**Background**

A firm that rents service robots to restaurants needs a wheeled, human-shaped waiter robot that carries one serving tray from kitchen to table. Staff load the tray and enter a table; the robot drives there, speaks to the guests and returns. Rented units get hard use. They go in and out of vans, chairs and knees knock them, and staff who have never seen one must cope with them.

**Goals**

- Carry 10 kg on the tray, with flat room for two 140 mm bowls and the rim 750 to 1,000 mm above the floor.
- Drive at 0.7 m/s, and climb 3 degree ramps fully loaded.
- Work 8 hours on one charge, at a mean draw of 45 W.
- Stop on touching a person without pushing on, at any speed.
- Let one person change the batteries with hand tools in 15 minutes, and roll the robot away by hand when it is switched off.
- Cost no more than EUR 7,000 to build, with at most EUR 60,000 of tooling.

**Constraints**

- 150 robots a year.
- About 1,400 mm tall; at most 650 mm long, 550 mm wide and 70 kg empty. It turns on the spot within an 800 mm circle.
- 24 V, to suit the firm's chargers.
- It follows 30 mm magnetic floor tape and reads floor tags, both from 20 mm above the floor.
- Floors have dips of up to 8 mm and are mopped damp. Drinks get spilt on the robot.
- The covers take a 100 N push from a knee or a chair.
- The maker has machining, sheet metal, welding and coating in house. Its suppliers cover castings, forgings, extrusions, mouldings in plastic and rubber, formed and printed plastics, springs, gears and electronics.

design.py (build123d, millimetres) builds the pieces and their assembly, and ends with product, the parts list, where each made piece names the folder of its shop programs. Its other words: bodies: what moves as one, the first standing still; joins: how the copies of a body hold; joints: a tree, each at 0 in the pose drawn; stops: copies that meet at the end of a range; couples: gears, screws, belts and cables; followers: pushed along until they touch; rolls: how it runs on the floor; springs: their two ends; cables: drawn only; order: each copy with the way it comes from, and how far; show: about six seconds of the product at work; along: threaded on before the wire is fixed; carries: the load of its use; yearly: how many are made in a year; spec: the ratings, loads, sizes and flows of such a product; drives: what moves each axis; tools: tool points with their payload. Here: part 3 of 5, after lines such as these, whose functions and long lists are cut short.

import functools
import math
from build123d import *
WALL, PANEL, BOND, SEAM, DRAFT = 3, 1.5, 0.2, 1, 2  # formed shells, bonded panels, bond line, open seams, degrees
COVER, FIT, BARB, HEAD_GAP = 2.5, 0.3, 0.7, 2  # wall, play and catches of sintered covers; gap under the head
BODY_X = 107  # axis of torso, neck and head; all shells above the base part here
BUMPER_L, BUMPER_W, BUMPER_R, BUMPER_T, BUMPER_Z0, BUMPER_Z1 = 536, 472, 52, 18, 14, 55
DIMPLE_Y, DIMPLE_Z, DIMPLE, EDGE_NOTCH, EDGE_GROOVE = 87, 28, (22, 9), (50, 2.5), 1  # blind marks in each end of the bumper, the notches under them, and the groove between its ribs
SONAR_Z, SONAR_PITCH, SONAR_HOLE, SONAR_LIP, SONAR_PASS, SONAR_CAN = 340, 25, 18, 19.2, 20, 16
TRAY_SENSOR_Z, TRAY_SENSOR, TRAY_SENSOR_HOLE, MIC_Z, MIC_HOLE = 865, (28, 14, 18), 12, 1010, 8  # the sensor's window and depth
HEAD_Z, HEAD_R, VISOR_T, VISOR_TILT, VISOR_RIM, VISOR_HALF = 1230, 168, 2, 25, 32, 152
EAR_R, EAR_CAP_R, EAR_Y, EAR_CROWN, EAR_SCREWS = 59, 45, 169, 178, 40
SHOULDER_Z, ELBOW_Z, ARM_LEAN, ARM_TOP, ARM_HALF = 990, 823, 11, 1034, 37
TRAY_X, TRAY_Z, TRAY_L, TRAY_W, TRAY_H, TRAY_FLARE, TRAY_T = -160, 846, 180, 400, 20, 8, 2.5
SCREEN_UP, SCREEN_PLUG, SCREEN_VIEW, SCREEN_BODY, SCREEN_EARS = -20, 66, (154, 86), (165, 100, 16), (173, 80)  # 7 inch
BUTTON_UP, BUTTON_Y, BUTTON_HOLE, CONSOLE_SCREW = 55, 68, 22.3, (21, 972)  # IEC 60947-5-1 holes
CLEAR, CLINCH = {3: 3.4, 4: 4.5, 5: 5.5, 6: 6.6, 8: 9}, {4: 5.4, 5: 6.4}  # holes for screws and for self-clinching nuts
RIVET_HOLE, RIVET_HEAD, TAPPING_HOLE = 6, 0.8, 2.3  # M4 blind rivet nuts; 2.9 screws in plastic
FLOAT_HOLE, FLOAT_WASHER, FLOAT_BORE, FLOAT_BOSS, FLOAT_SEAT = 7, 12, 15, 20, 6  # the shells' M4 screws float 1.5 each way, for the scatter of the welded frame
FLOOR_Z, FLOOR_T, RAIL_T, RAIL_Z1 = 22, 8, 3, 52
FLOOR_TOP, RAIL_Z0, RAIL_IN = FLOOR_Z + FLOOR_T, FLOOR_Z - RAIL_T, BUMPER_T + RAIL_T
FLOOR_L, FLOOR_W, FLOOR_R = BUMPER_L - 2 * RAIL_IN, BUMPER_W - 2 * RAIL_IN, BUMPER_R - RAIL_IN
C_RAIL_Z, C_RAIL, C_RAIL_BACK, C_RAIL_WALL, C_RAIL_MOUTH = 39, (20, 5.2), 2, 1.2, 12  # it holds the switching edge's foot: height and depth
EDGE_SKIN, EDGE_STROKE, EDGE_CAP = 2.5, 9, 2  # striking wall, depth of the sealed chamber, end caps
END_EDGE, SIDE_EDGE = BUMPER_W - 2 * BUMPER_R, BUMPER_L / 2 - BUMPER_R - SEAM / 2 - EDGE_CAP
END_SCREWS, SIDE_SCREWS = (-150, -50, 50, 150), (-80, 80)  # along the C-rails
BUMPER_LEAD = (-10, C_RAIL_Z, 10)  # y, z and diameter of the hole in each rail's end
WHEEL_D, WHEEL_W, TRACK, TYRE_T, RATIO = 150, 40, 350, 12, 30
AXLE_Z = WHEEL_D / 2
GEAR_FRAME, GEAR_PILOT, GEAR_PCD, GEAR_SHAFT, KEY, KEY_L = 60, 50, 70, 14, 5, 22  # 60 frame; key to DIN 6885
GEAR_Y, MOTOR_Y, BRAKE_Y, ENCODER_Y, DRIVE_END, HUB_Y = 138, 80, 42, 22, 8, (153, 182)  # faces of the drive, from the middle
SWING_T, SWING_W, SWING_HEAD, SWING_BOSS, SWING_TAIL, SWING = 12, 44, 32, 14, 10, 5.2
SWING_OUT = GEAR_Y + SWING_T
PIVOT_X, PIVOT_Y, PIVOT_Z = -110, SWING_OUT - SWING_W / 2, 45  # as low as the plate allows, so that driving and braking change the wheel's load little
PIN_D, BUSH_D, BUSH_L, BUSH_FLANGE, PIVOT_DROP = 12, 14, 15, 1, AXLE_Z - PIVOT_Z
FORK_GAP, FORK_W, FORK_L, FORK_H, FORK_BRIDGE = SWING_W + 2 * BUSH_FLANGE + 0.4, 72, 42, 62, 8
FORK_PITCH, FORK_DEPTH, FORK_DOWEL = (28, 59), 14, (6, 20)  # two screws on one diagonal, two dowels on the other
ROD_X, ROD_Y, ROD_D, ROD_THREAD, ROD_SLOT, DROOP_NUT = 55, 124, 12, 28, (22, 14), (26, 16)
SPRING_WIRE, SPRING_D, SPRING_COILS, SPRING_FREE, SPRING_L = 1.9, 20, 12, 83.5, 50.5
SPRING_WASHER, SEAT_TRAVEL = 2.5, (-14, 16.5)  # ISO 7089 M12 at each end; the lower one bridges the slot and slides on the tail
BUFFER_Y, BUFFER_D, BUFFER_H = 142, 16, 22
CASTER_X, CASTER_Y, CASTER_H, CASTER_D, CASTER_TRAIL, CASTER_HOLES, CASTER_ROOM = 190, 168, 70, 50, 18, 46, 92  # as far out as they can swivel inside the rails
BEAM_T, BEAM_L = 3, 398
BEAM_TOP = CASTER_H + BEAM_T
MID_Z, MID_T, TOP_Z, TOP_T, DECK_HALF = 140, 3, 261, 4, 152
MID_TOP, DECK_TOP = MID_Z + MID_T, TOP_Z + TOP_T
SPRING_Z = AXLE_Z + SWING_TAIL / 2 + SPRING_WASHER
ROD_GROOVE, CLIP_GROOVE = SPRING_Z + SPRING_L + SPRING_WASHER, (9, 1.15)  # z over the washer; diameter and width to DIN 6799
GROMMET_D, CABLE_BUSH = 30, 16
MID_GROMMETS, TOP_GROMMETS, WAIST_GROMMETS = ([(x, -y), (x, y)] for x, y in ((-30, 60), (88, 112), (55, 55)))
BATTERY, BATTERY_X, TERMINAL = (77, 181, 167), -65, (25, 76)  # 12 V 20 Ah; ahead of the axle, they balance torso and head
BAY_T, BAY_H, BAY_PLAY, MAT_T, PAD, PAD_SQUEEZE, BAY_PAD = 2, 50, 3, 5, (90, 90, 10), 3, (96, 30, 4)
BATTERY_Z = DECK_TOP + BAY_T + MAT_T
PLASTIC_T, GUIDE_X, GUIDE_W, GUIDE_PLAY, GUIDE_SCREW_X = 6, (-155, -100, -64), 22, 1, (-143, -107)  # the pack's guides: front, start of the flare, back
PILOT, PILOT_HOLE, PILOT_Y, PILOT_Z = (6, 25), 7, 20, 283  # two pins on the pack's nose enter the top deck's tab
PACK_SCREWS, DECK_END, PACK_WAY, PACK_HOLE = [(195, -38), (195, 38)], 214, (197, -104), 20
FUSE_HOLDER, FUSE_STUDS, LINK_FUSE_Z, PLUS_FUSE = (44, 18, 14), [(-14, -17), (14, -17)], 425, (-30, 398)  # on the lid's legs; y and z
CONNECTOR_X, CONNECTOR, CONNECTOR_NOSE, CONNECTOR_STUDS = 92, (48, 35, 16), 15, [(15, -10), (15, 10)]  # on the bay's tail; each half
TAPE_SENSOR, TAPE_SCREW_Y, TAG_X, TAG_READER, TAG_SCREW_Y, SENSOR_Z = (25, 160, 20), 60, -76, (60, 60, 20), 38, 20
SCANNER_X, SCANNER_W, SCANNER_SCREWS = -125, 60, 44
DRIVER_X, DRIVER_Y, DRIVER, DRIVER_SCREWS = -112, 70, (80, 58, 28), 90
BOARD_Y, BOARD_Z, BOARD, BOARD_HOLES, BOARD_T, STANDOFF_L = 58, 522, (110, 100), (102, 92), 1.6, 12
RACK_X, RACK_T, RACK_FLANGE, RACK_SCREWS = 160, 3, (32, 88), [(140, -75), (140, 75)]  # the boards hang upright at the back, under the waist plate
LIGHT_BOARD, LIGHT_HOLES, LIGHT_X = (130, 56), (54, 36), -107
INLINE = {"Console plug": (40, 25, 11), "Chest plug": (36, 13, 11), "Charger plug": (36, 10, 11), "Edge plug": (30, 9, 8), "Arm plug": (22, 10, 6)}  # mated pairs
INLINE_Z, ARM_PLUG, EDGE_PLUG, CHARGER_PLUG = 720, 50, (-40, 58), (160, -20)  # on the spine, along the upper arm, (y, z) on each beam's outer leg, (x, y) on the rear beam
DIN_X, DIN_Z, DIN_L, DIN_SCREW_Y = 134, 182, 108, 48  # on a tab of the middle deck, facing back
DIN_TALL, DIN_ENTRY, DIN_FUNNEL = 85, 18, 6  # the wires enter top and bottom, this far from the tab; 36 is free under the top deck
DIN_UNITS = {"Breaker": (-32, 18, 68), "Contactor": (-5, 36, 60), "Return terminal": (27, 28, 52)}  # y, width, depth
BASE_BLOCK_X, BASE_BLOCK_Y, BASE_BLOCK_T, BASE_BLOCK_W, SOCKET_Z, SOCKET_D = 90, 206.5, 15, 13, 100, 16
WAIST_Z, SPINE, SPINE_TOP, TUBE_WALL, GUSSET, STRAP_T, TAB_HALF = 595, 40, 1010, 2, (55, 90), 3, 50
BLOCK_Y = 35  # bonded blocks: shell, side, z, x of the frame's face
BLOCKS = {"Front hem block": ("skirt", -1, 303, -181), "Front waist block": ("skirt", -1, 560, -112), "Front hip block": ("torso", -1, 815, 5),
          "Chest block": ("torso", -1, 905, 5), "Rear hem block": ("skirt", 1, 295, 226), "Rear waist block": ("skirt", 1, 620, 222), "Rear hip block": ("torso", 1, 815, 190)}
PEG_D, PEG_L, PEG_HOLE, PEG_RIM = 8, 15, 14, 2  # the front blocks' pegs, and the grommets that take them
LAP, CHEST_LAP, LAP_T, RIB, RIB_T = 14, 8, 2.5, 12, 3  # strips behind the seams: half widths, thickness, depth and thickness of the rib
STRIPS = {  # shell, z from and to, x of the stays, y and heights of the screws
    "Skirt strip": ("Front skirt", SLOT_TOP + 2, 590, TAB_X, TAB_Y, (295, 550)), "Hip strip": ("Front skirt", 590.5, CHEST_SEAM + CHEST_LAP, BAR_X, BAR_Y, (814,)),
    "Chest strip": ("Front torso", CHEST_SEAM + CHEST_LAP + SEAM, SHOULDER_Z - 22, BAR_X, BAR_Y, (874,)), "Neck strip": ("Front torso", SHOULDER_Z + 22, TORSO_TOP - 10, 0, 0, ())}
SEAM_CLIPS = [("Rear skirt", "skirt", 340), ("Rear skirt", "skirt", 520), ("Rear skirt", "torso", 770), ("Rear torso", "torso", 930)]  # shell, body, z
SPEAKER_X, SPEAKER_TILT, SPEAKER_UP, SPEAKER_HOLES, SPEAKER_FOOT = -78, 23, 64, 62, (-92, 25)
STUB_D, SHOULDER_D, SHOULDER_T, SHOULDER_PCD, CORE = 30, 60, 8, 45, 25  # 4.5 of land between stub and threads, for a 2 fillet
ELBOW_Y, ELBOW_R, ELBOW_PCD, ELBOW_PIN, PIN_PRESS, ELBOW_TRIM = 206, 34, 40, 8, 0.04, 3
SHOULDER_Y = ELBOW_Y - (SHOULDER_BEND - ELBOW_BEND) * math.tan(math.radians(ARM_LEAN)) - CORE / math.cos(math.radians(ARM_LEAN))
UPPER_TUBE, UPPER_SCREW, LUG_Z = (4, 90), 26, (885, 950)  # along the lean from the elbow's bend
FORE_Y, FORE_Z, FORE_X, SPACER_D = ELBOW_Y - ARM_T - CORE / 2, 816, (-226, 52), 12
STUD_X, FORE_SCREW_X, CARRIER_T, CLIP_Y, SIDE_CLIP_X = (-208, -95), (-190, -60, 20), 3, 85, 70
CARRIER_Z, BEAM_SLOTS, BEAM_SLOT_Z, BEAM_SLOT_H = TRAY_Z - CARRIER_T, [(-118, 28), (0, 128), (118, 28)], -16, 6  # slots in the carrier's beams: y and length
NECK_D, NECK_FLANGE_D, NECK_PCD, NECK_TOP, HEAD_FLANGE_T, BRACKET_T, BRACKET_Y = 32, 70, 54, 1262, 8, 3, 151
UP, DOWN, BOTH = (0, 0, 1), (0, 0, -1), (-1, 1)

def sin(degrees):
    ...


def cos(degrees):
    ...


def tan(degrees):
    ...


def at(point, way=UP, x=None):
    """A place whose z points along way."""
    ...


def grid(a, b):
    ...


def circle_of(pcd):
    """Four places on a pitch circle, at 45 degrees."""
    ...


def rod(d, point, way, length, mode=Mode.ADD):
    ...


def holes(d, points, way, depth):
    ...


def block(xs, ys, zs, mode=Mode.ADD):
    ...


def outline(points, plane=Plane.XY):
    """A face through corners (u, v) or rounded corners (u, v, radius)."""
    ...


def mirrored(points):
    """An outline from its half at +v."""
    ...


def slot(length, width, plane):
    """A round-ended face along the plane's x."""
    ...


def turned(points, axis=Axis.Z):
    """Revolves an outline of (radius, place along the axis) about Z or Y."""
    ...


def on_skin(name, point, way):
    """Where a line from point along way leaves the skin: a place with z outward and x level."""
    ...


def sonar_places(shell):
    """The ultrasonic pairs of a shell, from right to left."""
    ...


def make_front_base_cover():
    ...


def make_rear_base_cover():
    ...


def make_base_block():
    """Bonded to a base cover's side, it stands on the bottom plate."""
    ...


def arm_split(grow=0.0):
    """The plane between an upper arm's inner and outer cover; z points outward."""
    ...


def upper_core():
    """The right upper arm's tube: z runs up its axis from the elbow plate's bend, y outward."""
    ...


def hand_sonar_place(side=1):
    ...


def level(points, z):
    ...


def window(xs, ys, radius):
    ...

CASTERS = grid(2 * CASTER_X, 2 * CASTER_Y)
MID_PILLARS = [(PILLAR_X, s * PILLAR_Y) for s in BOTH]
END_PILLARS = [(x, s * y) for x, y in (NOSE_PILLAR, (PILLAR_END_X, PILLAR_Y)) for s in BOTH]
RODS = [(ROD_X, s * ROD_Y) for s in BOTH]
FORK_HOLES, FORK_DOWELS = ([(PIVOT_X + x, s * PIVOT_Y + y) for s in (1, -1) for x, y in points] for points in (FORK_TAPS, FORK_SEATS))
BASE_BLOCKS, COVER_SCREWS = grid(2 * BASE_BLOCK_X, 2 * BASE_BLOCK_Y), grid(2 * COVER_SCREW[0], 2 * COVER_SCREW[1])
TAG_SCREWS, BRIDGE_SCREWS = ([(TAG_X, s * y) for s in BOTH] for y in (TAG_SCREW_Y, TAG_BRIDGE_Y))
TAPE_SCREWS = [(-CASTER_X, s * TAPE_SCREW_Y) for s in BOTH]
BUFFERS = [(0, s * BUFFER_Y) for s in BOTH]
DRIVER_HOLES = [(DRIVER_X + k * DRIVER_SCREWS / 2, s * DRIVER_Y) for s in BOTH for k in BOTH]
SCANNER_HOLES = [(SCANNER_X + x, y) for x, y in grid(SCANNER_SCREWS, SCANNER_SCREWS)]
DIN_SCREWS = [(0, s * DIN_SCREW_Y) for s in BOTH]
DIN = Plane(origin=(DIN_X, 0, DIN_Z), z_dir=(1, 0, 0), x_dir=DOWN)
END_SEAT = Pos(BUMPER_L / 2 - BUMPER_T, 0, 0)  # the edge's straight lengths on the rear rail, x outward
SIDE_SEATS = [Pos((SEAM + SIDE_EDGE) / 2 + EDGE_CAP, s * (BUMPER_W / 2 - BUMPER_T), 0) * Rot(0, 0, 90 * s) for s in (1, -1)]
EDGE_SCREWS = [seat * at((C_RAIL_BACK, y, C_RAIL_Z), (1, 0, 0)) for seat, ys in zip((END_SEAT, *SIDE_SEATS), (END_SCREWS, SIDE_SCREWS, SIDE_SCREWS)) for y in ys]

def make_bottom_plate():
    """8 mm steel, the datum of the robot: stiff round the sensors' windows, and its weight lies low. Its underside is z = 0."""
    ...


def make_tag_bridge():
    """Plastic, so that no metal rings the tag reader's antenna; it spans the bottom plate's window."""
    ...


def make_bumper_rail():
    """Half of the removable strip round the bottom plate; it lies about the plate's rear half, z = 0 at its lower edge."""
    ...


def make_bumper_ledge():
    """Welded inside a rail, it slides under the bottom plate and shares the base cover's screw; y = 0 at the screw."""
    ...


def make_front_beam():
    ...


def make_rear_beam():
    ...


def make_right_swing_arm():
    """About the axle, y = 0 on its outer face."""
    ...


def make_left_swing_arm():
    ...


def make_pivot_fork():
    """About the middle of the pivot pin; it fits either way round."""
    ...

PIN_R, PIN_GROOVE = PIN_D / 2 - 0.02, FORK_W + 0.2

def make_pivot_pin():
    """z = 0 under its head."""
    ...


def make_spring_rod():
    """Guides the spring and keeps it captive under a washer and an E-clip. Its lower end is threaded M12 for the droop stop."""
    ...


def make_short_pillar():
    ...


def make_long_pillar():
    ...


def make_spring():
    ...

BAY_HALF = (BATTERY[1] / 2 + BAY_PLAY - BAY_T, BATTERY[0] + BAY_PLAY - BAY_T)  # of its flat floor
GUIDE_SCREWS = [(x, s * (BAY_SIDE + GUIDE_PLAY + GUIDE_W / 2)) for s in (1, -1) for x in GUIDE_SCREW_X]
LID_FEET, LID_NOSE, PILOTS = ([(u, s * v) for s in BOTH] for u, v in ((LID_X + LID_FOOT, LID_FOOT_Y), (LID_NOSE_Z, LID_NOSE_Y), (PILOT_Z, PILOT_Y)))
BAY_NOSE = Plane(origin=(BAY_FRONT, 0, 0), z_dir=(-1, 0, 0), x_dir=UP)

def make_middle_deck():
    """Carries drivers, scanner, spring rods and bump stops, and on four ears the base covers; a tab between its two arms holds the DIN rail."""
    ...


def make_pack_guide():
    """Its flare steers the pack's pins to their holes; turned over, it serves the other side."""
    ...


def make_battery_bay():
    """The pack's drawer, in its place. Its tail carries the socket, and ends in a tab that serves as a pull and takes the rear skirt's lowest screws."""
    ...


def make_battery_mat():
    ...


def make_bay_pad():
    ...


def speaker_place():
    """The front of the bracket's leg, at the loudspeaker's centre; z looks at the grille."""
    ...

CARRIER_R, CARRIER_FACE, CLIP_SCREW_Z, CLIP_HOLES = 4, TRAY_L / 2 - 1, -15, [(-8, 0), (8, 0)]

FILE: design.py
def circuit_board(size, pattern):
    with BuildPart() as p:
        with BuildSketch():
            RectangleRounded(*size, 3)
        extrude(amount=BOARD_T)
        holes(3.2, level(grid(*pattern), 0), UP, BOARD_T)
    return p.part


def make_controller_board():
    return circuit_board(BOARD, BOARD_HOLES)


def make_power_board():
    return circuit_board(BOARD, BOARD_HOLES)


def make_light_board():
    return circuit_board(LIGHT_BOARD, LIGHT_HOLES)


# ================================================================ bought: standard parts
def socket(af, z, depth):
    extrude(Face(Wire.make_polygon([(af / math.sqrt(3) * cos(a), af / math.sqrt(3) * sin(a), z) for a in range(0, 360, 60)])), depth, dir=DOWN, mode=Mode.SUBTRACT)


def shank(d, length):
    return [(0, -length), (d / 2 - 0.4, -length), (d / 2, 0.4 - length), (d / 2, 0)]


@functools.cache
def make_standard(name):
    """A part from the catalogue, by its name."""
    kind, size = name.split()
    d, length = (*map(float, size.lstrip("M").split("x")), 0)[:2]
    with BuildPart() as p:
        if kind == "ISO4762":
            head, key = {3: (5.5, 2.5), 4: (7, 3), 5: (8.5, 4), 6: (10, 5), 8: (13, 6)}[d]
            turned([*shank(d, length), (head / 2, 0), (head / 2, 0.9 * d), (0.45 * head, d), (0, d)])
            socket(key, d, 0.55 * d)
        elif kind == "ISO7380":
            head, key = {3: (5.7, 2), 4: (7.6, 2.5), 5: (9.5, 3), 6: (10.5, 4), 8: (14, 5)}[d]
            turned([*shank(d, length), (head / 2, 0), (head / 2, 0.1 * d), (0.42 * head, 0.33 * d), (0.62 * key, 0.55 * d), (0, 0.55 * d)])
            socket(key, 0.55 * d, 0.35 * d)
        elif kind == "TAPPING":
            turned([(0, -length), (0.3, -length), (d / 2, 2.3 - length), (d / 2, 0), (2.75, 0), (2.75, 1.4), (1.8, 2.4), (0, 2.4)])
            socket(2, 2.4, 1.2)
        elif kind in ("ISO10511", "ISO4035"):
            af, h, top = (24, 8, 8) if kind == "ISO4035" else {4: (7, 3.2, 5), 5: (8, 4.7, 6.2), 6: (10, 5.2, 7), 8: (13, 6.8, 9.2)}[d]
            with BuildSketch():
                RegularPolygon(af / 2, 6, major_radius=False)
            extrude(amount=h)
            rod(0.9 * af, (0, 0, 0), UP, top)
            holes(d, [(0, 0, 0)], UP, top)
        elif kind == "DIN6799":
            rod(18.5, (0, 0, 0), UP, 1.1)
            holes(d, [(0, 0, 0)], UP, 1.1)
            block((0, 10), (-3.8, 3.8), (0, 1.1), Mode.SUBTRACT)
        elif kind in ("STUD", "ISO2338"):
            turned([(0, 0), (d / 2, 0), (d / 2, length - 0.6), (d / 2 - 0.6, length), (0, length)])
        elif kind == "CLINCH":
            turned([(d / 2, -0.9), (CLINCH[d] / 2, -0.9), (CLINCH[d] / 2, 0), (0.4 * d + 2.35, 0), (0.4 * d + 2.35, 2), (d / 2, 2)])
        elif kind == "MAGNET":
            rod(d, (0, 0, 0), UP, length)
        else:
            outside, bore, z, h = {"ISO7089": (2 * d, {6: 6.4, 12: 13}.get(d), 0, {6: 1.6, 12: 2.5}.get(d)), "INSERT": (d + 1, d, -length, length), "STANDOFF": (4.2, d, 0, length)}[kind]
            rod(outside, (0, 0, z), UP, h)
            holes(bore, [(0, 0, z)], UP, h)
    return p.part


def sleeve(outside, bore, length, rim=0, rim_t=0):
    with BuildPart() as p:
        rod(outside, (0, 0, 0), UP, length)
        if rim:
            rod(rim, (0, 0, 0), DOWN, rim_t)
        holes(bore, [(0, 0, -rim_t)], UP, length + rim_t)
    return p.part


def flange_nut(bore, af, d, h):
    """DIN 6926; z = 0 on its flange."""
    with BuildPart() as p:
        with BuildSketch():
            RegularPolygon(af / 2, 6, major_radius=False)
        extrude(amount=0.75 * h)
        turned([(0, 0), (d / 2, 0), (d / 2, h / 8), (0.45 * af, h / 4), (0.45 * af, h), (0, h)])
        holes(bore, [(0, 0, 0)], UP, h)
    return p.part


def make_shell_screw():
    """M4 x 12 with its captive washer, under which z = 0."""
    with BuildPart() as p:
        add(make_standard("ISO7380 M4x12").moved(Location((0, 0, 1))))
        rod(FLOAT_WASHER, (0, 0, 0), UP, 1)
    return p.part


def make_fork_dowel():
    """Ground to m6; its tapped end takes a puller."""
    r, length = FORK_DOWEL[0] / 2 + 0.006, FORK_DOWEL[1]
    with BuildPart() as p:
        turned([(2, 0), (r, 0), (r, length - 1.2), (r - 0.5, length), (0, length), (0, 7), (2, 7)])
    return p.part


def make_pilot_pin():
    """Self-clinching: its serrated collar bites into the sheet. z = 0 under its head."""
    r, length = PILOT[0] / 2, PILOT[1]
    with BuildPart() as p:
        turned([(0, -0.6), (r + 1.2, -0.6), (r + 1.2, 0), (r + PIN_PRESS, 0), (r + PIN_PRESS, BAY_T), (r, BAY_T + 0.5), (r, length - 3), (r - 1.8, length), (0, length)])
    return p.part


def make_rivet_nut():
    """z = 0 under its head."""
    r = RIVET_HOLE / 2
    with BuildPart() as p:
        turned([(2, -9.2), (r, -9.2), (r, 0), (4.5, 0), (4.5, RIVET_HEAD), (2.2, RIVET_HEAD), (2.2, -2.5), (2, -2.5)])
    return p.part


def make_grommet(hole):
    """z = 0 on the far side of a plate of up to 5."""
    r = hole / 2
    with BuildPart() as p:
        turned([(r - 3, -2, 1), (r, -2), (r + 1, 0), (r, 0), (r, 5), (r + 2, 5), (r + 2, 5 + PEG_RIM), (r - 3, 5 + PEG_RIM, 1)])
    return p.part


def make_buffer():
    with BuildPart() as p:
        turned([(0, -BUFFER_H), (BUFFER_D / 2, -BUFFER_H), (BUFFER_D / 2, 0), (3, 0), (3, 12), (0, 12)])
    return p.part


# ================================================================ bought: drive, in the right side's frame about the axle
def about_axle(points):
    with BuildPart() as p:
        turned(points, Axis.Y)
    return p.part


def ring(r0, r1, y0, y1):
    return about_axle([(r0, y0), (r1, y0), (r1, y1), (r0, y1)])


def make_gearbox():
    """Case with the ring gear, a square flange, a pilot, and the seats of the output bearings and seal."""
    r, y = GEAR_FRAME / 2, GEAR_Y
    with BuildPart() as p:
        extrude(outline([(x, z, 5) for x, z in mirrored([(-r, r), (r, r)])], Plane.XZ.offset(-y)), 12, dir=(0, -1, 0))
        holes(40, [(0, y, 0)], (0, -1, 0), 12)
        pilot = GEAR_PILOT / 2 - 0.02
        turned([(6, MOTOR_Y), (r, MOTOR_Y), (r, y), (pilot, y), (pilot, y + 3.5), (pilot - 0.5, y + 4), (8.6, y + 4), (8.6, y), (17.5, y), (17.5, y - 24), (25, y - 24), (25, MOTOR_Y + 4), (6, MOTOR_Y + 4)], Axis.Y)
        holes(5, [(x, y, z) for x, z in circle_of(GEAR_PCD)], (0, -1, 0), 12)
    return p.part


def key_slot(depth_from, depth_to, length):
    y = (HUB_Y[0] + HUB_Y[1]) / 2
    return outline([(x, v + y, KEY / 2 - 0.01) for x, v in mirrored([(-KEY / 2, length / 2), (KEY / 2, length / 2)])], Plane.XY.offset(depth_from)), depth_to - depth_from


def make_gearbox_output():
    r, end = GEAR_SHAFT / 2 - 0.01, HUB_Y[1] - 1
    with BuildPart() as p:
        turned([(0, MOTOR_Y + 20), (5.5, MOTOR_Y + 20), (5.5, MOTOR_Y + 5), (24, MOTOR_Y + 5), (24, GEAR_Y - 25), (10, GEAR_Y - 25), (10, GEAR_Y - 23), (8.5, GEAR_Y - 23), (8.5, HUB_Y[0]), (r, HUB_Y[0]), (r, end - 0.8), (r - 0.8, end), (0, end)], Axis.Y)
        extrude(*key_slot(GEAR_SHAFT / 2 - 3, GEAR_SHAFT, KEY_L), mode=Mode.SUBTRACT)
        holes(5, [(0, end, 0)], (0, -1, 0), 14)
    return p.part


def make_key():
    with BuildPart() as p:
        extrude(*key_slot(GEAR_SHAFT / 2 - 3, GEAR_SHAFT / 2 + 2, KEY_L))
    return p.part


def make_motor_stator():
    """Housing with its laminations and windings."""
    a, b, r = BRAKE_Y, MOTOR_Y, GEAR_FRAME / 2
    return about_axle([(5, a), (r, a), (r, b), (5, b), (5, b - 1), (11, b - 1), (11, b - 8), (19.5, b - 8), (19.5, a + 8), (11, a + 8), (11, a + 1), (5, a + 1)])


def make_motor_rotor():
    """Shaft with the sun gear, magnets, brake disc and code disc."""
    disc_at = lambda y, r, t: [(4, y), (r, y), (r, y + t), (4, y + t)]
    return about_axle([(0, DRIVE_END + 3), (4, DRIVE_END + 3), *disc_at(DRIVE_END + 7, 16, 1), *disc_at(BRAKE_Y - 5, 20, 3), *disc_at(BRAKE_Y + 9, 19, MOTOR_Y - BRAKE_Y - 18), (4, MOTOR_Y + 6), (5, MOTOR_Y + 6), (5, MOTOR_Y + 19), (0, MOTOR_Y + 19)])


def make_brake():
    return about_axle([(6, ENCODER_Y), (27, ENCODER_Y), (27, BRAKE_Y), (22, BRAKE_Y), (22, BRAKE_Y - 5.3), (6, BRAKE_Y - 5.3)])


def make_encoder():
    return about_axle([(0, DRIVE_END), (20, DRIVE_END), (22, DRIVE_END + 2), (22, ENCODER_Y), (18, ENCODER_Y), (18, DRIVE_END + 2), (0, DRIVE_END + 2)])


def make_wheel():
    (a, b), y, half, r = HUB_Y, TRACK / 2, WHEEL_W / 2, WHEEL_D / 2 - TYRE_T
    with BuildPart() as p:
        turned([(GEAR_SHAFT / 2, a + 0.5), (GEAR_SHAFT / 2 + 0.5, a), (16, a), (16, y - 6, 3), (r - 5, y - 6, 3), (r - 5, y - half), (r, y - half), (r, y + half), (r - 5, y + half), (r - 5, y + 1, 3), (16, y + 1, 3), (16, b), (GEAR_SHAFT / 2, b)], Axis.Y)
        block((-KEY / 2, KEY / 2), (a, b), (0, GEAR_SHAFT / 2 + 2.3), Mode.SUBTRACT)
        holes(20, [(37 * cos(k), a, 37 * sin(k)) for k in range(0, 360, 60)], (0, 1, 0), WHEEL_W)
    return p.part


def make_tyre():
    y, half, r = TRACK / 2, WHEEL_W / 2, WHEEL_D / 2
    return about_axle([(r - TYRE_T, y - half), (r, y - half, 5), (r, y + half, 5), (r - TYRE_T, y + half)])


def make_caster_plate():
    """z = 0 on the floor, about the swivel."""
    with BuildPart() as p:
        extrude(window((-30, 30), (-30, 30), 6).moved(Location((0, 0, CASTER_H - 2.5))), 2.5)
        turned([(0, CASTER_H - 2), (20, CASTER_H - 2), (20, CASTER_H - 9), (5, CASTER_H - 9), (5, CASTER_H - 13.2), (9, CASTER_H - 13.2), (9, CASTER_H - 15.5), (0, CASTER_H - 15.5)])
        holes(CLEAR[6], level(grid(CASTER_HOLES, CASTER_HOLES), CASTER_H), DOWN, 3)
    return p.part


def make_caster_fork():
    top, axle = CASTER_H - 9.1, CASTER_D / 2
    with BuildPart() as p:
        rod(44, (0, 0, top), DOWN, 4)
        for y in (-11, 13.5):
            extrude(outline([(-16, top - 3), (16, top - 3), (CASTER_TRAIL + 8, axle - 7, 6), (CASTER_TRAIL - 7, axle - 7, 6)], Plane.XZ.offset(-y)), 2.5, dir=(0, -1, 0))
        rod(6, (CASTER_TRAIL, -15, axle), (0, 1, 0), 30)
        holes(10.1, [(0, 0, top)], DOWN, 4)
    return p.part


def make_caster_wheel():
    return about_axle([(3.05, -10.8), (7, -10.8), (7, -10), (CASTER_D / 2, -10, 4), (CASTER_D / 2, 10, 4), (7, 10), (7, 10.8), (3.05, 10.8)])


def about_c_rail(points, x=0):
    """A face from the half of its outline above the C-rail's middle."""
    return outline([(x + u, C_RAIL_Z + v) for u, v in mirrored(points)], Plane.XZ)


def make_c_rail(length, screws, lead=()):
    """Screwed to the steel rail before the edge goes in; x = 0 on its back, z = 0 on the floor."""
    (height, depth), wall, mouth = C_RAIL, C_RAIL_WALL, C_RAIL_MOUTH / 2
    with BuildPart() as p:
        extrude(about_c_rail([(0, height / 2), (depth, height / 2), (depth, mouth), (depth - wall, mouth), (depth - wall, height / 2 - wall), (C_RAIL_BACK, height / 2 - wall)]), length / 2, both=True)
        for d, y in [(CLEAR[4], y) for y in screws] + [(BUMPER_LEAD[2], y) for y in lead]:
            holes(d, [(0, y, C_RAIL_Z)], (1, 0, 0), C_RAIL_BACK)
    return p.part


def edge_section(x=0, hollow=True):
    """The rubber switching edge with its two ribs and its sealed contact chamber: its back at x, z = 0 on the floor."""
    tip, z0, z1, mid = x + BUMPER_T, BUMPER_Z0, BUMPER_Z1, (BUMPER_Z0 + BUMPER_Z1) / 2
    near, far = tip - EDGE_SKIN - EDGE_STROKE, tip - EDGE_SKIN
    solid = outline([(x, z0), (tip, z0, 7), (tip, mid - 1.5), (tip - EDGE_GROOVE, mid), (tip, mid + 1.5), (tip, z1, 6), (x, z1)], Plane.XZ)
    chamber = outline([(near, z0 + 5, 2), (far, z0 + 5, 3), (far, z1 - 3, 3.5), (near, z1 - 3, 2)], Plane.XZ)
    return Face(solid.outer_wire(), [chamber.outer_wire()] * hollow)


def straight_edge(length):
    """The two hooks of its foot catch behind the C-rail's lips, and its back closes round the rail. No screw goes through it."""
    (height, depth), mouth, toe = C_RAIL, C_RAIL_MOUTH / 2, C_RAIL_BACK + 0.4
    lip = depth - C_RAIL_WALL
    with BuildPart() as p:
        extrude(edge_section(), length / 2, both=True)
        room = about_c_rail([(0, height / 2), (depth, height / 2), (depth, mouth), (lip, mouth), (lip, mouth + BARB), (toe, mouth), (toe, mouth - 1.8), (depth, mouth - 1.8)])
        extrude(room, length / 2, both=True, mode=Mode.SUBTRACT)
    return p.part


def make_bumper_edge():
    """The straight length across an end of the base. Its dimples stay 1.5 short of the chamber, its notches 2.5."""
    with BuildPart() as p:
        add(straight_edge(END_EDGE))
        for y in (-DIMPLE_Y, DIMPLE_Y):
            extrude(slot(*DIMPLE, Plane((BUMPER_T - EDGE_GROOVE, y, DIMPLE_Z), (0, 1, 0), (1, 0, 0))), EDGE_GROOVE, mode=Mode.SUBTRACT)
            extrude(slot(EDGE_NOTCH[0], 2 * EDGE_NOTCH[1], Plane((0, y, BUMPER_Z0), (0, 1, 0), (1, 0, 0))), BUMPER_T, mode=Mode.SUBTRACT)
    return p.part


def make_side_edge():
    return straight_edge(SIDE_EDGE)


def make_edge_cap():
    """Bonded on by the edge's maker, it shuts the chamber's end."""
    with BuildPart() as p:
        extrude(edge_section(hollow=False), EDGE_CAP / 2, both=True)
    return p.part


def make_bumper_corner():
    """A moulded connector that carries the contacts round from one straight length to the next, so that the profile is never bent"""
    with BuildPart() as p:
        revolve(edge_section(BUMPER_R - BUMPER_T), Axis.Z, 90)
    return p.part


# ================================================================ bought: electrics but for the sensors' faces
def case(size, radius=2):
    with BuildPart() as p:
        with BuildSketch():
            RectangleRounded(*size[:2], radius)
        extrude(amount=size[2])
    return p.part


def make_battery():
    w, _, h = BATTERY
    with BuildPart() as p:
        add(case(BATTERY, 4))
        for s in BOTH:
            x, y = -TERMINAL[0], s * TERMINAL[1]
            block((-w / 2, x + 13), (y - s * 13, y + s * 20), (h - 10, h), Mode.SUBTRACT)
            rod(12, (x, y, h - 10), UP, 16)
    return p.part


def make_terminal_boot():
    """z = 0 on the post's top; the cable leaves along x."""
    with BuildPart() as p:
        turned([(0, 0), (5.8, 0), (5.8, -9), (8.5, -9), (8.5, 2.5, 2), (0, 2.5)])
        block((0, 9), (-3.5, 3.5), (-9, 0.5), Mode.SUBTRACT)
    return p.part


def make_fuse_holder():
    """Covered, with a lead at each end and a flange at one side."""
    (_, v), length = FUSE_STUDS[0], FUSE_HOLDER[0]
    with BuildPart() as p:
        add(case(FUSE_HOLDER))
        extrude(window((-length / 2, length / 2), (v - 7, 0), 2), 3)
        holes(CLEAR[4], level(FUSE_STUDS, 0), UP, 3)
    return p.part


def connector_nose(play):
    """The mating outline of the pack's connector; one cut corner keys it."""
    length, width, height = CONNECTOR
    y, low, high = width / 2 - 2.5 - play, 2.5 + play, height - 2.5 - play
    return outline([(-y, low), (y, low), (y, high - 4), (y - 4, high), (-y, high)], Plane.YZ.offset(length))


def make_pack_socket():
    """Its mouth looks along x; the plug's latch catches behind the ridge on top."""
    length, width, height = CONNECTOR
    with BuildPart() as p:
        block((0, length), (-width / 2, width / 2), (0, height))
        extrude(outline([(length - 5, height), (length - 5, height + 0.9), (length - 4, height + 0.9), (length - 1, height)], Plane.XZ), 4, both=True)
        extrude(connector_nose(0), -CONNECTOR_NOSE, mode=Mode.SUBTRACT)
        holes(CLEAR[4], level(CONNECTOR_STUDS, 0), UP, height)
    return p.part

def make_pack_plug():
    """In the socket's frame."""
    length, width, height = CONNECTOR
    latch = [(14, 0), (14, 2.6), (-9, 2.6), (-9, 1.1), (-6, 0.9 - BARB), (-5.1, 0.9 - BARB), (-5.1, 1.1), (10, 1.1), (10, 0)]
    with BuildPart() as p:
        block((length, 2 * length - CONNECTOR_NOSE), (-width / 2, width / 2), (0.5, height))
        extrude(connector_nose(0.1), -CONNECTOR_NOSE)
        extrude(outline([(length + u, height + v) for u, v in latch], Plane.XZ), 4, both=True)
    return p.part


def make_motor_driver():
    with BuildPart() as p:
        add(case((DRIVER_SCREWS + 10, DRIVER[1], 3)))
        add(case(DRIVER))
        block((DRIVER[0] / 2 - 6, DRIVER[0] / 2), (-DRIVER[1], DRIVER[1]), (3, DRIVER[2]), Mode.SUBTRACT)
        for ys in ((-27, -8), (-7, 7), (8, 27)):  # keyed plugs for supply, motor and signals
            block((DRIVER[0] / 2 - 6, DRIVER[0] / 2), ys, (6, DRIVER[2] - 3))
        for y in range(-24, 25, 8):
            block((-34, 22), (y - 2, y + 2), (DRIVER[2] - 5, DRIVER[2]), Mode.SUBTRACT)
        holes(CLEAR[4], [(s * DRIVER_SCREWS / 2, 0, 0) for s in BOTH], UP, 3)
    return p.part


def make_scanner():
    with BuildPart() as p:
        add(case((SCANNER_W, SCANNER_W, 46), 6))
        turned([(0, 46), (27, 46), (24, 84, 3), (0, 84)])
        holes(3, level(grid(SCANNER_SCREWS, SCANNER_SCREWS), 0), UP, 6)
    return p.part


def make_tape_sensor():
    with BuildPart() as p:
        add(case(TAPE_SENSOR))
        holes(4, [(0, y, TAPE_SENSOR[2]) for _, y in TAPE_SCREWS], DOWN, 9)
    return p.part


def make_tag_reader():
    seat = FLOOR_TOP + PLASTIC_T - SENSOR_Z
    with BuildPart() as p:
        add(case(TAG_READER, 4))
        block((-10, 10), (-TAG_SCREW_Y - 7, TAG_SCREW_Y + 7), (seat, seat + 3))
        holes(CLEAR[3], [(0, y, 0) for _, y in TAG_SCREWS], UP, 20)
    return p.part


def make_din_rail():
    """EN 60715, 35 x 7.5."""
    with BuildPart() as p:
        half = [(13.5, 0), (13.5, 6.5), (17.5, 6.5), (17.5, 7.5), (12.5, 7.5), (12.5, 1)]
        extrude(outline(half + [(-x, z) for x, z in half[::-1]], Plane.XZ), DIN_L / 2, both=True)
        holes(CLEAR[4], [(0, y, 0) for _, y in DIN_SCREWS], UP, 1)
    return p.part


def make_din_unit(name):
    """A modular device to DIN 43880, whose catches hook under the rail's lips. Wires enter its top and bottom, and are clamped from its shoulders."""
    (_, width, height), end = DIN_UNITS[name], DIN_TALL / 2
    half = [(17.6, 7.5), (17.6, 6.4), (16.9, 6.4), (18.5, 3), (end, 3), (end, height - 22), (22, height - 22), (22, height)]
    with BuildPart() as p:
        extrude(outline(half + [(-x, z) for x, z in half[::-1]], Plane.XZ), width / 2 - 0.1, both=True)
        for s in BOTH:
            block((s * end, s * (end - DIN_FUNNEL)), (2 - width / 2, width / 2 - 2), (DIN_ENTRY - 4, DIN_ENTRY + 4), Mode.SUBTRACT)
        holes(6, [(s * (end - 12), 0, height - 22) for s in BOTH], DOWN, 4)
        if name == "Breaker":
            block((-4, 6), (-5, 5), (height, height + 8))
    return p.part


def make_sonar():
    """Two transducers on their board, with three keyed plugs behind; z = 0 on the skin."""
    with BuildPart() as p:
        block((-22, 22), (-10, 10), (-15, -13))
        for xs in ((-20, -7), (-5, 5), (7, 20)):
            block(xs, (-8, 4), (-20, -15))
        for s in BOTH:
            rod(SONAR_CAN, (s * SONAR_PITCH / 2, 0, -13), UP, 12.5)
        holes(SONAR_CAN - 3, [(s * SONAR_PITCH / 2, 0, 0) for s in BOTH], DOWN, 2)
    return p.part


def make_sonar_sleeve():
    """Its lips keep a finger from pushing it into the shell."""
    with BuildPart() as p:
        block((-SONAR_PITCH / 2, SONAR_PITCH / 2), (-6, 6), (-9, -7))
        for s in BOTH:
            rod(SONAR_HOLE + FIT, (s * SONAR_PITCH / 2, 0, -9), UP, 9)
            rod(SONAR_LIP, (s * SONAR_PITCH / 2, 0, 0), UP, 0.8)
        holes(SONAR_CAN - 0.5, [(s * SONAR_PITCH / 2, 0, 1) for s in BOTH], DOWN, 10)
    return p.part


def make_speaker():
    with BuildPart() as p:
        add(case((76, 76, 3), 7))
        turned([(0, -26), (22, -26), (22, -12), (28, 0), (35, 0), (35, 7), (31, 7), (10, 3.5), (0, 6)])
        holes(CLEAR[4], level(grid(SPEAKER_HOLES, SPEAKER_HOLES), 0), UP, 3)
    return p.part


def make_screen():
    """z = 0 on its glass."""
    w, h, t = SCREEN_BODY
    with BuildPart() as p:
        block((-w / 2, w / 2), (-h / 2, h / 2), (6 - t, 0))
        block((SCREEN_PLUG - 5, SCREEN_PLUG + 5), (-10, 10), (-t, 6 - t))
        for s in BOTH:
            block((-SCREEN_EARS[0] / 2 - 4, SCREEN_EARS[0] / 2 + 4), (s * SCREEN_EARS[1] / 2 - 4, s * SCREEN_EARS[1] / 2 + 4), (-10, -8))
        holes(3.2, level(grid(*SCREEN_EARS), -10), UP, 2)
    return p.part


def make_stop_button():
    with BuildPart() as p:
        turned([(0, -40), (10, -40), (10, -14), (11, -14), (11, 0), (15, 0), (15, 8), (9, 8), (9, 13), (20, 13), (20, 22, 6), (0, 24)])
    return p.part


def make_start_button():
    with BuildPart() as p:
        turned([(0, -32), (10, -32), (10, -14), (11, -14), (11, 0), (12.5, 0), (12.5, 2, 1), (8, 2), (8, 1.5), (0, 1.5)])
    return p.part


def make_power_switch():
    """z = 0 on the panel; two barbs catch behind it."""
    with BuildPart() as p:
        add(case((21, 15, 2), 1))
        extrude(outline([(-8.3, 2), (8.3, 2), (8.3, 5), (-8.3, 2.5)], Plane.XZ), 5, both=True)
        block((-9.5, 9.5), (-6.35, 6.35), (-11, 0))
        block((-3.9, 3.9), (-2.4, 2.4), (-17, -11))
        for s in BOTH:
            extrude(outline([(s * 9, -WALL - 0.1), (s * 10.3, -WALL - 0.1), (s * 9, -10)], Plane.XZ), 3, both=True)
    return p.part


def snap_button(wall):
    """Two barbs catch behind the wall."""
    with BuildPart() as p:
        turned([(0, -9), (7.9, -9), (7.9, 0), (9.5, 0), (9.5, 1.5, 1), (0, 1.5)])
        for s in BOTH:
            extrude(outline([(s * 7, -wall - FIT), (s * 8.4, -wall - FIT), (s * 7, -8)], Plane.XZ), 1.2, both=True)
    return p.part


def make_inline_plug(name):
    """A latched pair along x; the socket lies on its self-adhesive foot at z = 0."""
    length, width, height = INLINE[name]
    with BuildPart() as p:
        block((-length / 2, length / 5), (-width / 2, width / 2), (0, height))
        block((0, length / 2), (0.5 - width / 2, width / 2 - 0.5), (1, height - 1))
        block((0, length / 2 - 2), (-1.5, 1.5), (1, height))
    return p.part


def make_microphone():
    with BuildPart() as p:
        rod(MIC_HOLE + 0.4, (0, 0, 0), DOWN, 8.5)
        rod(MIC_HOLE + 2, (0, 0, 0), UP, 0.6)
    return p.part


def make_tray_sensor():
    """A dark window on a rubber boot; z = 0 on the skin. Each of its zones gives a range of its own: the lower rows find the tray's rim, the upper rows the dishes."""
    length, width, depth = TRAY_SENSOR
    with BuildPart() as p:
        extrude(slot(length, width, Plane.XY), 1)
        rod(TRAY_SENSOR_HOLE + 0.4, (0, 0, 0), DOWN, depth)
    return p.part


def make_charge_socket():
    with BuildPart() as p:
        turned([(0, -18), (SOCKET_D / 2, -18), (SOCKET_D / 2, 0), (10, 0), (10, 4), (6, 4), (6, -6), (0, -6)])
    return p.part


# ================================================================ places
def spots(points, z, way=UP):
    return [at((x, y, z), way, (1, 0, 0)) for x, y in points]


def each(piece, places):
    return [place * piece for place in places]


def both_wheels(*places):
    """Places in the right drive's frame, and the same on the left."""
    return [Pos(0, 0, AXLE_Z) * turn * place for turn in (Rot(), Rot(180, 0, 0)) for place in places]


def both_ends(*places):
    """Places at the back of the base, and the same in front."""
    return [Rot(0, 0, turn) * place for turn in (0, 180) for place in places]


def both_sides(*places):
    """Places on the right, and the same turned about the body's axis."""
    return [turn * place for turn in (Rot(), Pos(2 * BODY_X, 0, 0) * Rot(0, 0, 180)) for place in places]


def on_plane(plane, points, z, flip=False):
    return [plane.location * Pos(x, y, z) * Rot(180 * flip, 0, 0) for x, y in points]


def mirror_y(point, side):
    return Vector(point).X, side * Vector(point).Y, Vector(point).Z


def block_places(side, offset):
    """On the frame's faces for the front (-1) or rear (1) blocks, looking outward."""
    return [at((face + side * offset, s * BLOCK_Y, z), (side, 0, 0)) for _, k, z, face in BLOCKS.values() if k == side for s in BOTH]


def flank_places(offset):
    """On the seam strips' bosses, looking back."""
    return [at((x + offset, s * y, z), BACK) for *_, x, y, heights in STRIPS.values() for s in SIDES for z in heights]


def seam_clip_places():
    skins = [(s, on_skin(body, (BODY_X + LAP + 10, 0, z), (0, s, 0))) for _, body, z in SEAM_CLIPS for s in SIDES]
    return [Plane(place.origin, place.x_dir * s, place.z_dir) for s, place in skins]


def arm_plug_place(side):
    """On the front of an upper arm's tube."""
    core = upper_core()
    return Plane(mirror_y(core.from_local_coords((-CORE / 2, 0, ARM_PLUG)), side), mirror_y(core.z_dir, side), FRONT)


def post_top(x, y):
    """Of a battery's terminal: front (-1) or rear (1), left (-1) or right (1)."""
    return Vector(BATTERY_X + x * TERMINAL[1], y * (BATTERY[0] / 2 + TERMINAL[0]), BATTERY_Z + BATTERY[2] + 6)


def behind_tab(name, t, y=BLOCK_Y, z=None):
    """On the inner side of the sheet that a rear block is screwed to."""
    return [at((BLOCKS[name][3] - t, s * y, z or BLOCKS[name][2]), FRONT) for s in BOTH]


def sonars():
    return [*sonar_places("front"), *sonar_places("rear"), *map(hand_sonar_place, SIDES)]


RIGHT, LEFT, FRONT, BACK, SIDES = (0, 1, 0), (0, -1, 0), (-1, 0, 0), (1, 0, 0), (1, -1)
HEAD = Pos(BODY_X, 0, HEAD_Z)
EAR = Plane(origin=(BODY_X, 0, HEAD_Z), z_dir=RIGHT, x_dir=BACK)
SHOULDER = Plane(origin=(BODY_X, SHOULDER_Y, SHOULDER_Z), z_dir=RIGHT, x_dir=UP)
ELBOW = Plane(origin=(BODY_X, ELBOW_Y, ELBOW_Z), z_dir=RIGHT, x_dir=UP)
EYES = Plane(origin=(BODY_X + LIGHT_X + BRACKET_T - STANDOFF_L, 0, HEAD_Z), z_dir=FRONT, x_dir=LEFT)
CLIPS = [Plane(origin=(TRAY_X + s * CARRIER_FACE, k * CLIP_Y, CARRIER_Z + CLIP_SCREW_Z), z_dir=(s, 0, 0), x_dir=(0, s, 0)) for s in BOTH for k in BOTH]
CASTER_BOLTS = [(x + u, y + v) for x, y in CASTERS for u, v in grid(CASTER_HOLES, CASTER_HOLES)]
CARRIER_STUDS = [(x, s * FORE_Y) for s in SIDES for x in STUD_X]
NECK_BOLTS = [(BODY_X + x, y) for x, y in circle_of(NECK_PCD + 2)]
SEAT_BOLTS = [(BODY_X + (NECK_PCD / 2 + 1) * cos(a), (NECK_PCD / 2 + 1) * sin(a)) for a in range(0, 360, 90)]
BUTTONS = [(s * BUTTON_Y, BUTTON_UP) for s in SIDES]
FORE_UNDER, CORNER = FORE_Z - CORE / 2, (BUMPER_L / 2 - BUMPER_R, BUMPER_W / 2 - BUMPER_R)
CHEST_JOINT, CONSOLE_JOINT = (Plane((BODY_X, s * SPINE / 2, INLINE_Z), UP, (0, s, 0)) for s in SIDES)
EDGE_JOINTS = [Plane((s * (CASTER_X + CASTER_ROOM / 2 + BEAM_T), s * EDGE_PLUG[0], EDGE_PLUG[1]), (0, s, 0), (s, 0, 0)) for s in SIDES]
CHARGER_JOINT = Plane((*CHARGER_PLUG, BEAM_TOP), RIGHT, UP)
DROOP_Z = PIVOT_Z + (PIVOT_DROP - SWING_TAIL / 2) / cos(SWING) - (ROD_X + DROOP_NUT[0] / 2 - PIVOT_X) * tan(SWING)  # top of the nut that the swing arm drops on
MICROPHONE, TRAY_EYE = (on_skin("torso", (BODY_X, 0, z), FRONT) for z in (MIC_Z, TRAY_SENSOR_Z))
ARM_COVERS = [at(mirror_y(arm_split().origin, s), mirror_y(arm_split().z_dir, s), BACK) for s in SIDES]
ARM_SCREW = Plane(origin=upper_core().from_local_coords((0, -CORE / 2 - 5, UPPER_SCREW)), z_dir=-upper_core().y_dir)
FORE_SCREWS = [(x, s * FORE_Y) for s in SIDES for x in FORE_SCREW_X]
BAY_WALLS = [(-1, 0), (0, -1), (0, 1), (1, 0)]  # the last is the lid
POLES = [(x, y, (x, 0, 0)) for x in BOTH for y in BOTH]  # and the way that each cable leaves
CLINCHED = {  # nuts in sheet that is too thin to tap, row by row
    4: [("Middle deck", spots(DRIVER_HOLES + COVER_SCREWS, MID_Z, DOWN)), ("Middle deck", on_plane(DIN, DIN_SCREWS, -MID_T, True)), ("Battery bay", behind_tab("Rear hem block", BAY_T)),
        ("Back strap", behind_tab("Rear hip block", STRAP_T) + behind_tab("Rear hip block", STRAP_T, *CONSOLE_SCREW)),
        ("Speaker bracket", on_plane(speaker_place(), grid(SPEAKER_HOLES, SPEAKER_HOLES), -2, True)),
        *(("Head bracket", [at((BODY_X + u, s * (BRACKET_Y - BRACKET_T), HEAD_Z + v), (0, -s, 0)) for u, v in grid(EAR_SCREWS, EAR_SCREWS)]) for s in SIDES),
        *(("Tray carrier", on_plane(clip, CLIP_HOLES, -CARRIER_T, True)) for clip in CLIPS)],
    5: [("Top deck", spots(GUIDE_SCREWS + PACK_SCREWS, TOP_Z, DOWN)), ("Board rack", spots(RACK_SCREWS, WAIST_Z - RACK_T, DOWN))]}

if __name__ == "__main__":
    standard = make_standard
    assembly = Compound(children=[
        Pos(0, 0, FLOOR_Z) * make_bottom_plate(),  # Bottom plate-1
        Pos(-CASTER_X, 0, CASTER_H) * make_front_beam(),  # Front beam-1
        Pos(CASTER_X, 0, CASTER_H) * make_rear_beam(),  # Rear beam-1
        *each(make_bumper_rail(), [Pos(0, 0, RAIL_Z0) * Rot(0, 0, a) for a in (0, 180)]),  # Bumper rail
        *each(make_c_rail(END_EDGE, END_SCREWS, BUMPER_LEAD[:1]), both_ends(END_SEAT)),  # End C-rail
        *each(make_c_rail(SIDE_EDGE, SIDE_SCREWS), both_ends(*SIDE_SEATS)),  # Side C-rail
        *each(make_bumper_edge(), both_ends(END_SEAT)),  # Bumper edge
        *each(make_bumper_corner(), both_ends(*[Pos(CORNER[0], s * CORNER[1], 0) * Rot(0, 0, 45 * s - 45) for s in SIDES])),  # Bumper corner
        *each(make_side_edge(), both_ends(*SIDE_SEATS)),  # Side edge
        *each(make_edge_cap(), both_ends(*[Pos(-(SIDE_EDGE + EDGE_CAP) / 2, 0, 0) * seat for seat in SIDE_SEATS])),  # Edge cap
        *each(standard("ISO7380 M4x6"), both_ends(*EDGE_SCREWS)),  # Edge screw, thread lock
        *each(make_inline_plug("Edge plug"), [place.location for place in EDGE_JOINTS]),  # Edge plug
        *each(make_bumper_ledge(), [Rot(0, 0, a) * Pos(0, 0, RAIL_Z0 + RAIL_T / 2) * Rot(b, 0, 0) * Pos(0, BASE_BLOCK_Y, -RAIL_T / 2) for a in (0, 180) for b in (0, 180)]),  # Bumper ledge
        *each(sleeve(BUMPER_LEAD[2] + FIT, 7, RAIL_T, 14, 1), both_ends(at((FLOOR_L / 2, *BUMPER_LEAD[:2]), BACK))),  # Lead bush
        *each(make_caster_plate(), spots(CASTERS, 0)),  # Caster plate
        *each(make_caster_fork(), spots(CASTERS, 0)),  # Caster fork
        *each(make_caster_wheel(), spots([(x + CASTER_TRAIL, y) for x, y in CASTERS], CASTER_D / 2)),  # Caster wheel
        *each(standard("ISO7380 M6x16"), spots(CASTER_BOLTS, CASTER_H - 2.5, DOWN)),  # Caster screw
        *each(standard("ISO10511 M6"), spots(CASTER_BOLTS, BEAM_TOP)),  # Caster nut
        *each(make_pivot_fork(), [Pos(PIVOT_X, s * PIVOT_Y, PIVOT_Z) for s in SIDES]),  # Pivot fork
        *each(standard("ISO7380 M6x20"), spots(FORK_HOLES, FLOOR_Z, DOWN)),  # Fork screw, thread lock
        *each(make_fork_dowel(), spots(FORK_DOWELS, FLOOR_Z)),  # Fork dowel
        *each(make_spring_rod(), spots(RODS[::-1], FLOOR_TOP)),  # Spring rod
        *each(flange_nut(ROD_D, 18, *DROOP_NUT), spots(RODS[::-1], DROOP_Z, DOWN)),  # Droop nut
        *each(standard("ISO7380 M6x16"), spots(RODS, FLOOR_Z, DOWN) + spots(RODS, MID_TOP)),  # Rod screw, thread lock
        *each(make_spring(), spots(RODS[::-1], SPRING_Z)),  # Suspension spring
        *each(standard("ISO7089 M12"), spots(RODS[::-1], SPRING_Z + SPRING_L) + spots(RODS[::-1], SPRING_Z - SPRING_WASHER)),  # Spring washer
        *each(standard("DIN6799 9"), spots(RODS[::-1], ROD_GROOVE)),  # Rod clip
        Pos(0, SWING_OUT, AXLE_Z) * make_right_swing_arm(),  # Right swing arm-1
        Pos(0, -SWING_OUT, AXLE_Z) * make_left_swing_arm(),  # Left swing arm-1
        *each(sleeve(BUSH_D, PIN_D, BUSH_L, 20, BUSH_FLANGE), [at((PIVOT_X, s * (PIVOT_Y + k * SWING_W / 2), PIVOT_Z), (0, -s * k, 0)) for s in SIDES for k in SIDES]),  # Pivot bush
        *each(make_pivot_pin(), [at((PIVOT_X, s * (PIVOT_Y + FORK_W / 2), PIVOT_Z), (0, -s, 0)) for s in SIDES]),  # Pivot pin
        *each(standard("DIN6799 9"), [at((PIVOT_X, s * (PIVOT_Y + FORK_W / 2 - PIN_GROOVE), PIVOT_Z), (0, -s, 0), DOWN) for s in SIDES]),  # Pivot clip
        *each(make_gearbox(), both_wheels(Pos())),  # Gearbox
        *each(make_gearbox_output(), both_wheels(Pos())),  # Gearbox output
        *each(ring(8.5, 17.5, 0, 10), both_wheels(Pos(0, GEAR_Y - 23, 0), Pos(0, GEAR_Y - 10, 0))),  # Output bearing
        *each(make_motor_stator(), both_wheels(Pos())),  # Motor stator
        *each(make_motor_rotor(), both_wheels(Pos())),  # Motor rotor
        *each(ring(4, 11, 0, 7), both_wheels(Pos(0, BRAKE_Y + 1, 0), Pos(0, MOTOR_Y - 8, 0))),  # Motor bearing
        *each(make_brake(), both_wheels(Pos())),  # Brake
        *each(make_encoder(), both_wheels(Pos())),  # Encoder
        *each(standard("ISO4762 M5x16"), both_wheels(*[at((x, SWING_OUT - 5, z), RIGHT) for x, z in circle_of(GEAR_PCD)])),  # Gearbox screw, thread lock
        *each(make_key(), both_wheels(Pos())),  # Wheel key
        *each(make_wheel(), both_wheels(Pos())),  # Drive wheel
        *each(make_tyre(), both_wheels(Pos())),  # Tyre
        *each(sleeve(22, 5.5, 2), both_wheels(at((0, HUB_Y[1], 0), RIGHT))),  # Wheel washer
        *each(standard("ISO7380 M5x12"), both_wheels(at((0, HUB_Y[1] + 2, 0), RIGHT))),  # Wheel screw, thread lock
        Pos(-CASTER_X, 0, SENSOR_Z) * make_tape_sensor(),  # Tape sensor-1
        *each(sleeve(10, CLEAR[4], CASTER_H - SENSOR_Z - TAPE_SENSOR[2]), spots(TAPE_SCREWS, SENSOR_Z + TAPE_SENSOR[2])),  # Sensor spacer
        *each(standard("ISO7380 M4x40"), spots(TAPE_SCREWS, BEAM_TOP)),  # Tape sensor screw
        Pos(TAG_X, 0, FLOOR_TOP) * make_tag_bridge(),  # Tag bridge-1
        *each(standard("ISO7380 M4x12"), spots(BRIDGE_SCREWS, FLOOR_TOP + PLASTIC_T)),  # Bridge screw
        Pos(TAG_X, 0, SENSOR_Z) * make_tag_reader(),  # Tag reader-1
        *each(standard("TAPPING 2.9x9.5"), spots(TAG_SCREWS, FLOOR_TOP + PLASTIC_T + 3)),  # Tag reader screw
        *each(make_pack_guide(), [Pos(0, 0, DECK_TOP + PLASTIC_T / 2) * Rot(a, 0, 0) for a in (0, 180)]),  # Pack guide
        *each(standard("ISO7380 M5x12"), spots(GUIDE_SCREWS, DECK_TOP + PLASTIC_T)),  # Guide screw
        Pos() * make_battery_bay(),  # Battery bay-1
        *each(standard("ISO7380 M5x10"), spots(PACK_SCREWS, DECK_TOP + BAY_T)),  # Bay screw
        *each(make_pilot_pin(), on_plane(BAY_NOSE, PILOTS, -BAY_T)),  # Pilot pin
        Pos(BATTERY_X, 0, BATTERY_Z - MAT_T) * make_battery_mat(),  # Battery mat-1
        *each(make_bay_pad(), [at((BATTERY_X + u * (BAY_HALF[0] + BAY_T), v * (BAY_HALF[1] + BAY_T), BATTERY_Z + BAY_H / 2), (-u, -v, 0), (v, -u, 0)) for u, v in BAY_WALLS]),  # Bay pad
        *each(make_battery(), [Pos(BATTERY_X, 0, BATTERY_Z) * Rot(0, 0, a) * Pos(-BATTERY[0] / 2, 0, 0) for a in (90, 270)]),  # Battery
        *each(make_terminal_boot(), [at(post_top(x, y), UP, way) for x, y, way in POLES]),  # Terminal boot
        *each(make_short_pillar(), spots(END_PILLARS, BEAM_TOP)),  # Short pillar
        *each(make_long_pillar(), spots(MID_PILLARS, FLOOR_TOP)),  # Long pillar
        *each(standard("ISO7380 M8x20"), spots(END_PILLARS, CASTER_H, DOWN) + spots(MID_PILLARS, FLOOR_Z, DOWN) + spots(END_PILLARS[:2], MID_TOP)),  # Pillar screw, thread lock
        Pos(0, 0, MID_Z) * make_middle_deck(),  # Middle deck-1
        *each(make_buffer(), spots(BUFFERS[::-1], MID_Z)),  # Bump stop
        *each(standard("ISO10511 M6"), spots(BUFFERS[::-1], MID_TOP)),  # Bump stop nut
        *each(make_motor_driver(), spots([(DRIVER_X, s * DRIVER_Y) for s in SIDES], MID_TOP)),  # Motor driver
        *each(standard("ISO7380 M4x8"), spots(DRIVER_HOLES, MID_TOP + 3)),  # Driver screw, thread lock
        Pos(SCANNER_X, 0, MID_TOP) * make_scanner(),  # Laser scanner-1
        *each(standard("ISO7380 M3x8"), spots(SCANNER_HOLES, MID_Z, DOWN)),  # Scanner screw
        *each(make_grommet(GROMMET_D), spots(MID_GROMMETS, MID_Z) + spots(TOP_GROMMETS, TOP_Z) + spots(WAIST_GROMMETS, WAIST_Z)),  # Grommet
        Pos(*PACK_WAY, TOP_Z) * make_grommet(PACK_HOLE),  # Pack grommet-1
        Pos() * make_front_base_cover(),  # Front base cover-1
        Pos() * make_rear_base_cover(),  # Rear base cover-1
        *each(make_base_block(), [Pos(x, y, FLOOR_TOP) * Rot(0, 0, 180 * (y < 0)) for x, y in BASE_BLOCKS]),  # Base block
        *each(standard("INSERT M5x10"), spots(BASE_BLOCKS, FLOOR_TOP, DOWN)),  # Base insert
